**Kick-off memo: size 20 linear guide rail**

Builders of small routers, mills and packaging machines buy our size 20 ball carriage. They need a short profile rail for it to run on, screwed to the machine bed. It is a catalogue item at a middle price: accuracy sells it, but buyers compare prices. Plan for 50,000 a year.

**Use**
- At least 90 mm of travel, with the whole carriage on the rail.
- 25 kN static load downward, upward or sideways, through one carriage anywhere in its travel.
- 3,500 km of running at a mean downward load of 4 kN.
- Carriage path parallel to the bed faces within 0.02 mm over the travel.
- Indoor machines, greased through the carriage. The rail must not rust in transit or storage.

**The carriage (fixed)**
- 77.5 mm long, with its underside 4.6 mm above the bed. Rated 17.75 kN dynamic and 27.76 kN static.
- It takes a rail 20 mm wide and 17.5 mm high, and leaves room for a neck up to 14.6 mm wide.
- Four rows of 3.969 mm balls, 13 loaded in each, pressing at 45 degrees. Ball centres are 18.69 mm apart across the rail and 7.49 mm apart in height, centred 13.5 mm above the bed.
- End seals wipe the top and flanks, so nothing may stand above the top. The carriage is pushed on from either end.

**The bed (fixed)**
- Flat under the whole rail, with three M5 threads at 60 mm pitch, 8 mm deep. The customer fits ISO 4762 M5 x 16 screws, class 12.9, at 9.7 N m, and needs at least 6 mm of engagement.
- The rail may reach 20 mm past the first thread and 50 mm past the last.
- A side shoulder 2.5 to 4 mm high, with a corner radius up to 0.6 mm.
- Our stock caps close 9.5 mm holes.

**The shop**
We make ball guides. Rails are cut to length before hardening, and hard steel can only be worked with abrasives here.

# The design

**What the carriage and the bed leave open**

The carriage fixes the outline and the ball positions. The bed fixes the screws. I choose the length, the raceway form, the shape between head and foot, the screw seats, the steel, and where it is hard.

Load cases:
- Downward, the two upper rows carry the load at 45 degrees. At the carriage's full static rating, each ball takes 27,760 / (26 x 0.707) = 1,510 N. I design the raceways for this, so they are no weaker than the carriage's.
- Upward, the two lower rows carry it, and the screws hold the rail down.
- Sideways, both rows on one side carry it. The resultant acts 13.5 mm above the bed and bends the neck.

**Decisions**

1. **Length: 180 mm, with unequal ends.** The carriage and its travel need 77.5 + 90 = 167.5 mm. Equal ends can be 20 mm at most, which gives a 160 mm rail and too little travel. I put 15 mm before the first hole and 45 mm after the last: 15 + 120 + 45 = 180 mm.

2. **Four circular raceways, radius 2.06 mm.** This is 0.52 of the ball diameter. A groove much closer to the ball's own radius rubs more, and a more open one raises the contact pressure. I estimate about 4,200 MPa at the static rating, still to be tested. The groove is 0.0755 mm larger in radius than the ball, so its centre lies that far out along the 45 degree contact line, or 0.053 mm each way. The arc centres are therefore 18.8 mm apart across and 7.6 mm in height.

3. **A ridge with a 1.8 mm land between the raceways.** The land sets where the 45 degree slopes lie, and so how deep the arcs cut.
   - With a sharp ridge, the slopes would pass 2.26 mm from the arc centres, and a 2.06 mm arc would miss them.
   - With a 3 mm land, the upper arcs would break out through the top.
   - At 1.8 mm the grooves are 0.43 mm deep, with at least 0.6 mm of flat on each side where the grinding wheel can run out.

4. **A neck 13.4 mm wide.** This leaves 0.6 mm a side inside the carriage's 14.6 mm limit, and 1.95 mm of wall beside a 9.5 mm counterbore. The side load at the static rating, spread over one row of 13 x 3.969 = 51.6 mm less a 6 mm screw hole, bends the bottom of the neck at 27,760 x 6.5 / (45.6 x 13.4² / 6) = about 130 MPa. Annealed bearing steel yields at roughly 400 MPa. The neck corners have 0.5 mm fillets, where even twice that stress stays below yield.

5. **A full-width foot with upright sides.** The sides run from 1.1 to 3.7 mm above the bed. They meet the shoulder and stop 0.9 mm below the carriage's underside. The 1.1 mm bottom chamfer clears the shoulder's 0.6 mm corner. Two shallow grooves run along the underside.

6. **Deep counterbores.** A bore just deep enough for the 5 mm head would leave 12.5 mm of rail under it and only 3.5 mm of thread in the bed. At 8.5 mm deep, 9 mm remains and the screw engages 7 mm. The head lies 3.5 mm below the top, clear of the seals. The bore is 9.5 mm for the stock caps, and the through hole is 6 mm. Head and shank can each shift 0.5 mm, so the rail can be pushed against the shoulder before tightening.

7. **100Cr6 bearing steel, hard only at the raceways.** The carriage's ratings need raceways of at least 58 HRC. C45 reaches about that as quenched and has no margin left for tempering. 100Cr6 gives 60 HRC after a temper. Hardening the whole rail would make the screw seats and neck brittle and a bowed rail difficult to straighten. I harden a band from 9.7 to 17.3 mm above the seat, from both flanks, 1.2 mm deep after grinding. The screw seats, at 9 mm, stay soft.

8. **A drawn section.** The yearly need is 50,000 x 0.18 = 9,000 m of one constant profile. Milling it from rectangular bar would mean cutting both undercut flanks on every rail. A drawing die forms the neck, ridge and rough raceways once for all of them.

9. **Oil for protection.** Plating would add thickness to the ground raceways. An oil film and a sleeve cover transit and storage, and the customer keeps the film up in use.

**Making a straight, hard rail**

1. Cold draw annealed bar, with 0.3 mm of grinding stock on top, underside, sides and raceways.
2. Saw to length. Face the ends square and chamfer them all round, deep enough to leave 0.5 mm after grinding, to lead in the seals and balls.
3. Drill, counterbore and chamfer the holes in one set-up. A back chamfer cutter reaches the lower mouths, where a finished 0.3 mm chamfer keeps burrs off the seat. The counterbore mouths finish with 0.5 mm.
4. Induction harden both flanks to equal depth, quench in oil and temper at 170 °C. Equal depth limits sideways bow. I estimate about 0.14 mm of bow, to be tested, which the stock covers.
5. Grind the underside and top.
6. Bolt the rail down on its ground seat. Form grind the sides and all four raceways in one holding, so that the ball tracks and the datum sides share one setting.
7. Wash, oil and sleeve.

The rail has no bought parts. The screws are the customer's, and the caps are our separate stock item.

**Mounting order**

1. Stone burrs off the bed and wipe the rail.
2. Start the three screws loosely.
3. Press the foot against the shoulder.
4. Tighten from the middle screw outward to 9.7 N m.
5. Tap the caps in flush.
6. Slide the carriage on straight and fit the machine's end stops.

**Check against the brief**

- **Travel, 90 mm:** met. Between the end chamfers there is 179 - 77.5 = 101.5 mm.
- **Reach past the threads, 20 and 50 mm:** met, at 15 and 45 mm.
- **Carriage and bed sizes:** met for the sizes given. The section is 20 x 17.5 mm, the neck 13.4 mm and the thread engagement 7 mm. The foot's slope rises into the carriage and is still 18.2 mm wide at the carriage's underside. Clearance there isn't shown, and must be checked on the carriage's drawing before release.
- **Nothing above the top:** met. Screw heads lie 3.5 mm below it.
- **25 kN downward:** within the 27.76 kN rating by calculation. The raceways are to be tested.
- **25 kN upward:** missed at the screws. Each clamps with about 9.7 / (0.2 x 0.005) = 9,700 N. At the long end, the carriage's centre is 5.75 mm beyond the last screw, so that screw holds 65.75 / 60 of the load. Clamping is lost at about 8.9 kN. At 25 kN that screw would get 27.4 kN and break.
- **25 kN sideways:** missed at the mounting. Away from the shoulder only friction holds the rail. At a coefficient of 0.15, the last screw slips at about 0.15 x 9,700 x 60 / 65.75 = 1.3 kN. Towards a 2.5 mm shoulder, which pushes back about 1.8 mm above the bed, the foot tips over its edge at the last screw at about 9,700 x 8.9 x 60 / (11.7 x 65.75) = 6.7 kN. The shoulder belongs on the side towards which the main load pushes.
- **3,500 km at 4 kN:** 50 x (17.75 / 4)³ = 4,370 km by calculation. To be tested.
- **Parallel within 0.02 mm:** to be tested on ground rails.
- **Rust in transit and storage:** to be tested with the oil and sleeve.
- **Middle price:** not costed. Steel, drawing, hardening and grinding must be priced at 50,000 a year before release.

The three M5 screws, not the raceways, limit lift and side load, and a rail that tears loose can drop what it carries. Before release, the buyer must agree to a bed with more M5 threads and a low stop opposite the shoulder, the rail needs the holes to match, and a mounted rail must hold 25 kN upward and to each side in a test. The model does not have these changes yet: its rail still has only the three screw holes.

Trade-offs I accept:
- The chamfered ends rule out butt-jointing two rails.
- The bare steel rusts if its oil film is lost, and in chips or grit the machine must cover the rail.
- A dented rail is replaced, not reground.

design.py (build123d, millimetres) builds the pieces and their assembly, and ends with product, the parts list, where each made piece names the folder of its shop programs. Its other words: bodies: what moves as one, the first standing still; order: each copy with the way it comes from, and how far; stands: false if it is held, hung or bolted down; mounted: what a wall, door or bench holds; part_of: the larger machine; carries: the load of its use; yearly: how many are made in a year; spec: the ratings, loads, sizes and flows of such a product.

FILE: design.py
from math import isclose

from build123d import *


# Section: standard size 20 profile rail; all slopes lie at 45 degrees
WIDTH = 20
HEIGHT = 17.5
LENGTH = 180
WAIST = 13.4
WAIST_FILLET = 0.5
FOOT_HEIGHT = 3.7  # top of the datum side that meets the bed's shoulder
FOOT_CHAMFER = 1.1  # clears the corner of that shoulder
RIDGE_Z = 13.5  # middle of the ridge between upper and lower raceway
RIDGE_LAND = 1.8
END_CHAMFER = 0.5  # lead-in for the carriage's seals and balls, all round each end

# Four circular raceways for a size 20 carriage, contact at 45 degrees
RACE_R = 2.06  # for 13 balls of 3.969 a row, at 4200 MPa under the static rating
RACE_SPAN = 18.8  # between the arcs' centres, across
RACE_RISE = 7.6  # between the arcs' centres, upward

# Two drawn grooves in the underside
GROOVE_R = 1.2
GROOVE_DEPTH = 0.4
GROOVE_SPAN = 9

# Size 20 rail foot: mounting holes for ISO 4762 M5 x 16
HOLE_COUNT = 3
HOLE_PITCH = 60
FIRST_HOLE = 15
HOLE_D = 6
BORE_D = 9.5  # flat to its wall, so that the 8.5 head floats as far as the shank
BORE_DEPTH = 8.5
BORE_CHAMFER = 0.5
HOLE_CHAMFER = 0.3  # keeps burrs off the seat

STATIC_RATING = 27760
GRAMS_PER_MM = 2.21

HOLES_X = [FIRST_HOLE + i * HOLE_PITCH for i in range(HOLE_COUNT)]
RACES = [(side * RACE_SPAN / 2, RIDGE_Z + row * RACE_RISE / 2) for side in (-1, 1) for row in (-1, 1)]


def rail_section(stock=0):
    """The section; cold drawn, it has stock on top, underside, sides and raceways."""
    side, top, bottom = WIDTH / 2 + stock, HEIGHT + stock, -stock
    slope = side - WAIST / 2
    foot = FOOT_HEIGHT - stock
    ridge_low = RIDGE_Z - RIDGE_LAND / 2 + stock
    ridge_high = RIDGE_Z + RIDGE_LAND / 2 - stock
    top_edge = side - (top - ridge_high)
    with BuildSketch() as section:
        with BuildLine():
            Polyline(
                (0, bottom),
                (WIDTH / 2 - FOOT_CHAMFER - stock, bottom),
                (side, FOOT_CHAMFER + stock),
                (side, foot),
                (WAIST / 2, foot + slope),
                (WAIST / 2, ridge_low - slope),
                (side, ridge_low),
                (side, ridge_high),
                (top_edge, top),
                (0, top),
            )
            mirror(about=Plane.YZ)
        make_face()
        fillet([v for v in section.vertices() if isclose(abs(v.X), WAIST / 2)], WAIST_FILLET)
        with Locations(*RACES):
            Circle(RACE_R - stock, mode=Mode.SUBTRACT)
        with Locations((0, GROOVE_DEPTH - GROOVE_R)), GridLocations(GROOVE_SPAN, 0, 2, 1):
            Circle(GROOVE_R, mode=Mode.SUBTRACT)
    return section.sketch


def make_rail():
    with BuildPart() as rail:
        with BuildSketch(Plane.YZ):
            add(rail_section())
        extrude(amount=LENGTH)
        chamfer(rail.faces().filter_by(Axis.X).edges(), END_CHAMFER)
        with Locations(*[(x, 0, HEIGHT) for x in HOLES_X]):
            CounterBoreHole(HOLE_D / 2, BORE_D / 2, BORE_DEPTH)
        chamfer([mouth.edge() for mouth in rail.faces().sort_by(Axis.Z)[-1].inner_wires()], BORE_CHAMFER)
        chamfer(rail.edges().filter_by(GeomType.CIRCLE).group_by(Axis.Z)[0], HOLE_CHAMFER)
    return rail.part


if __name__ == "__main__":
    assembly = Compound(children=[
        Location((0, 0, 0)) * make_rail(),  # Rail-1
    ])

product = {
    "name": "Profile linear guide rail, size 20",
    "yearly": 50000,
    "part_of": "linear axis of a machine",
    "pieces": {"Rail": {"folder": "rail", "material": "bearing steel 100Cr6", "finish": "ground steel"}},
    "bodies": {"rail": ["Rail-1"]},
    "order": [{"put": ["Rail-1"]}],
    "stands": False,
    "mounted": ["Rail-1"],  # held to the bed by the machine builder's three M5 screws and a shoulder
    "carries": [{"on": ["Rail-1"], "newtons": STATIC_RATING}],
    "spec": {
        "size": [LENGTH, WIDTH, HEIGHT],
        "grams": round(GRAMS_PER_MM * LENGTH),
        "loads": [{"on": "Rail-1", "newtons": STATIC_RATING, "way": way, "at": [LENGTH / 2, -WIDTH / 2, RIDGE_Z]}
                  for way in ([0, 0, 1], [0, 1, 0])],
        "mates": [["Rail-1", "rail 20"], ["Rail-1", "rail 20 foot"]],
    },
}
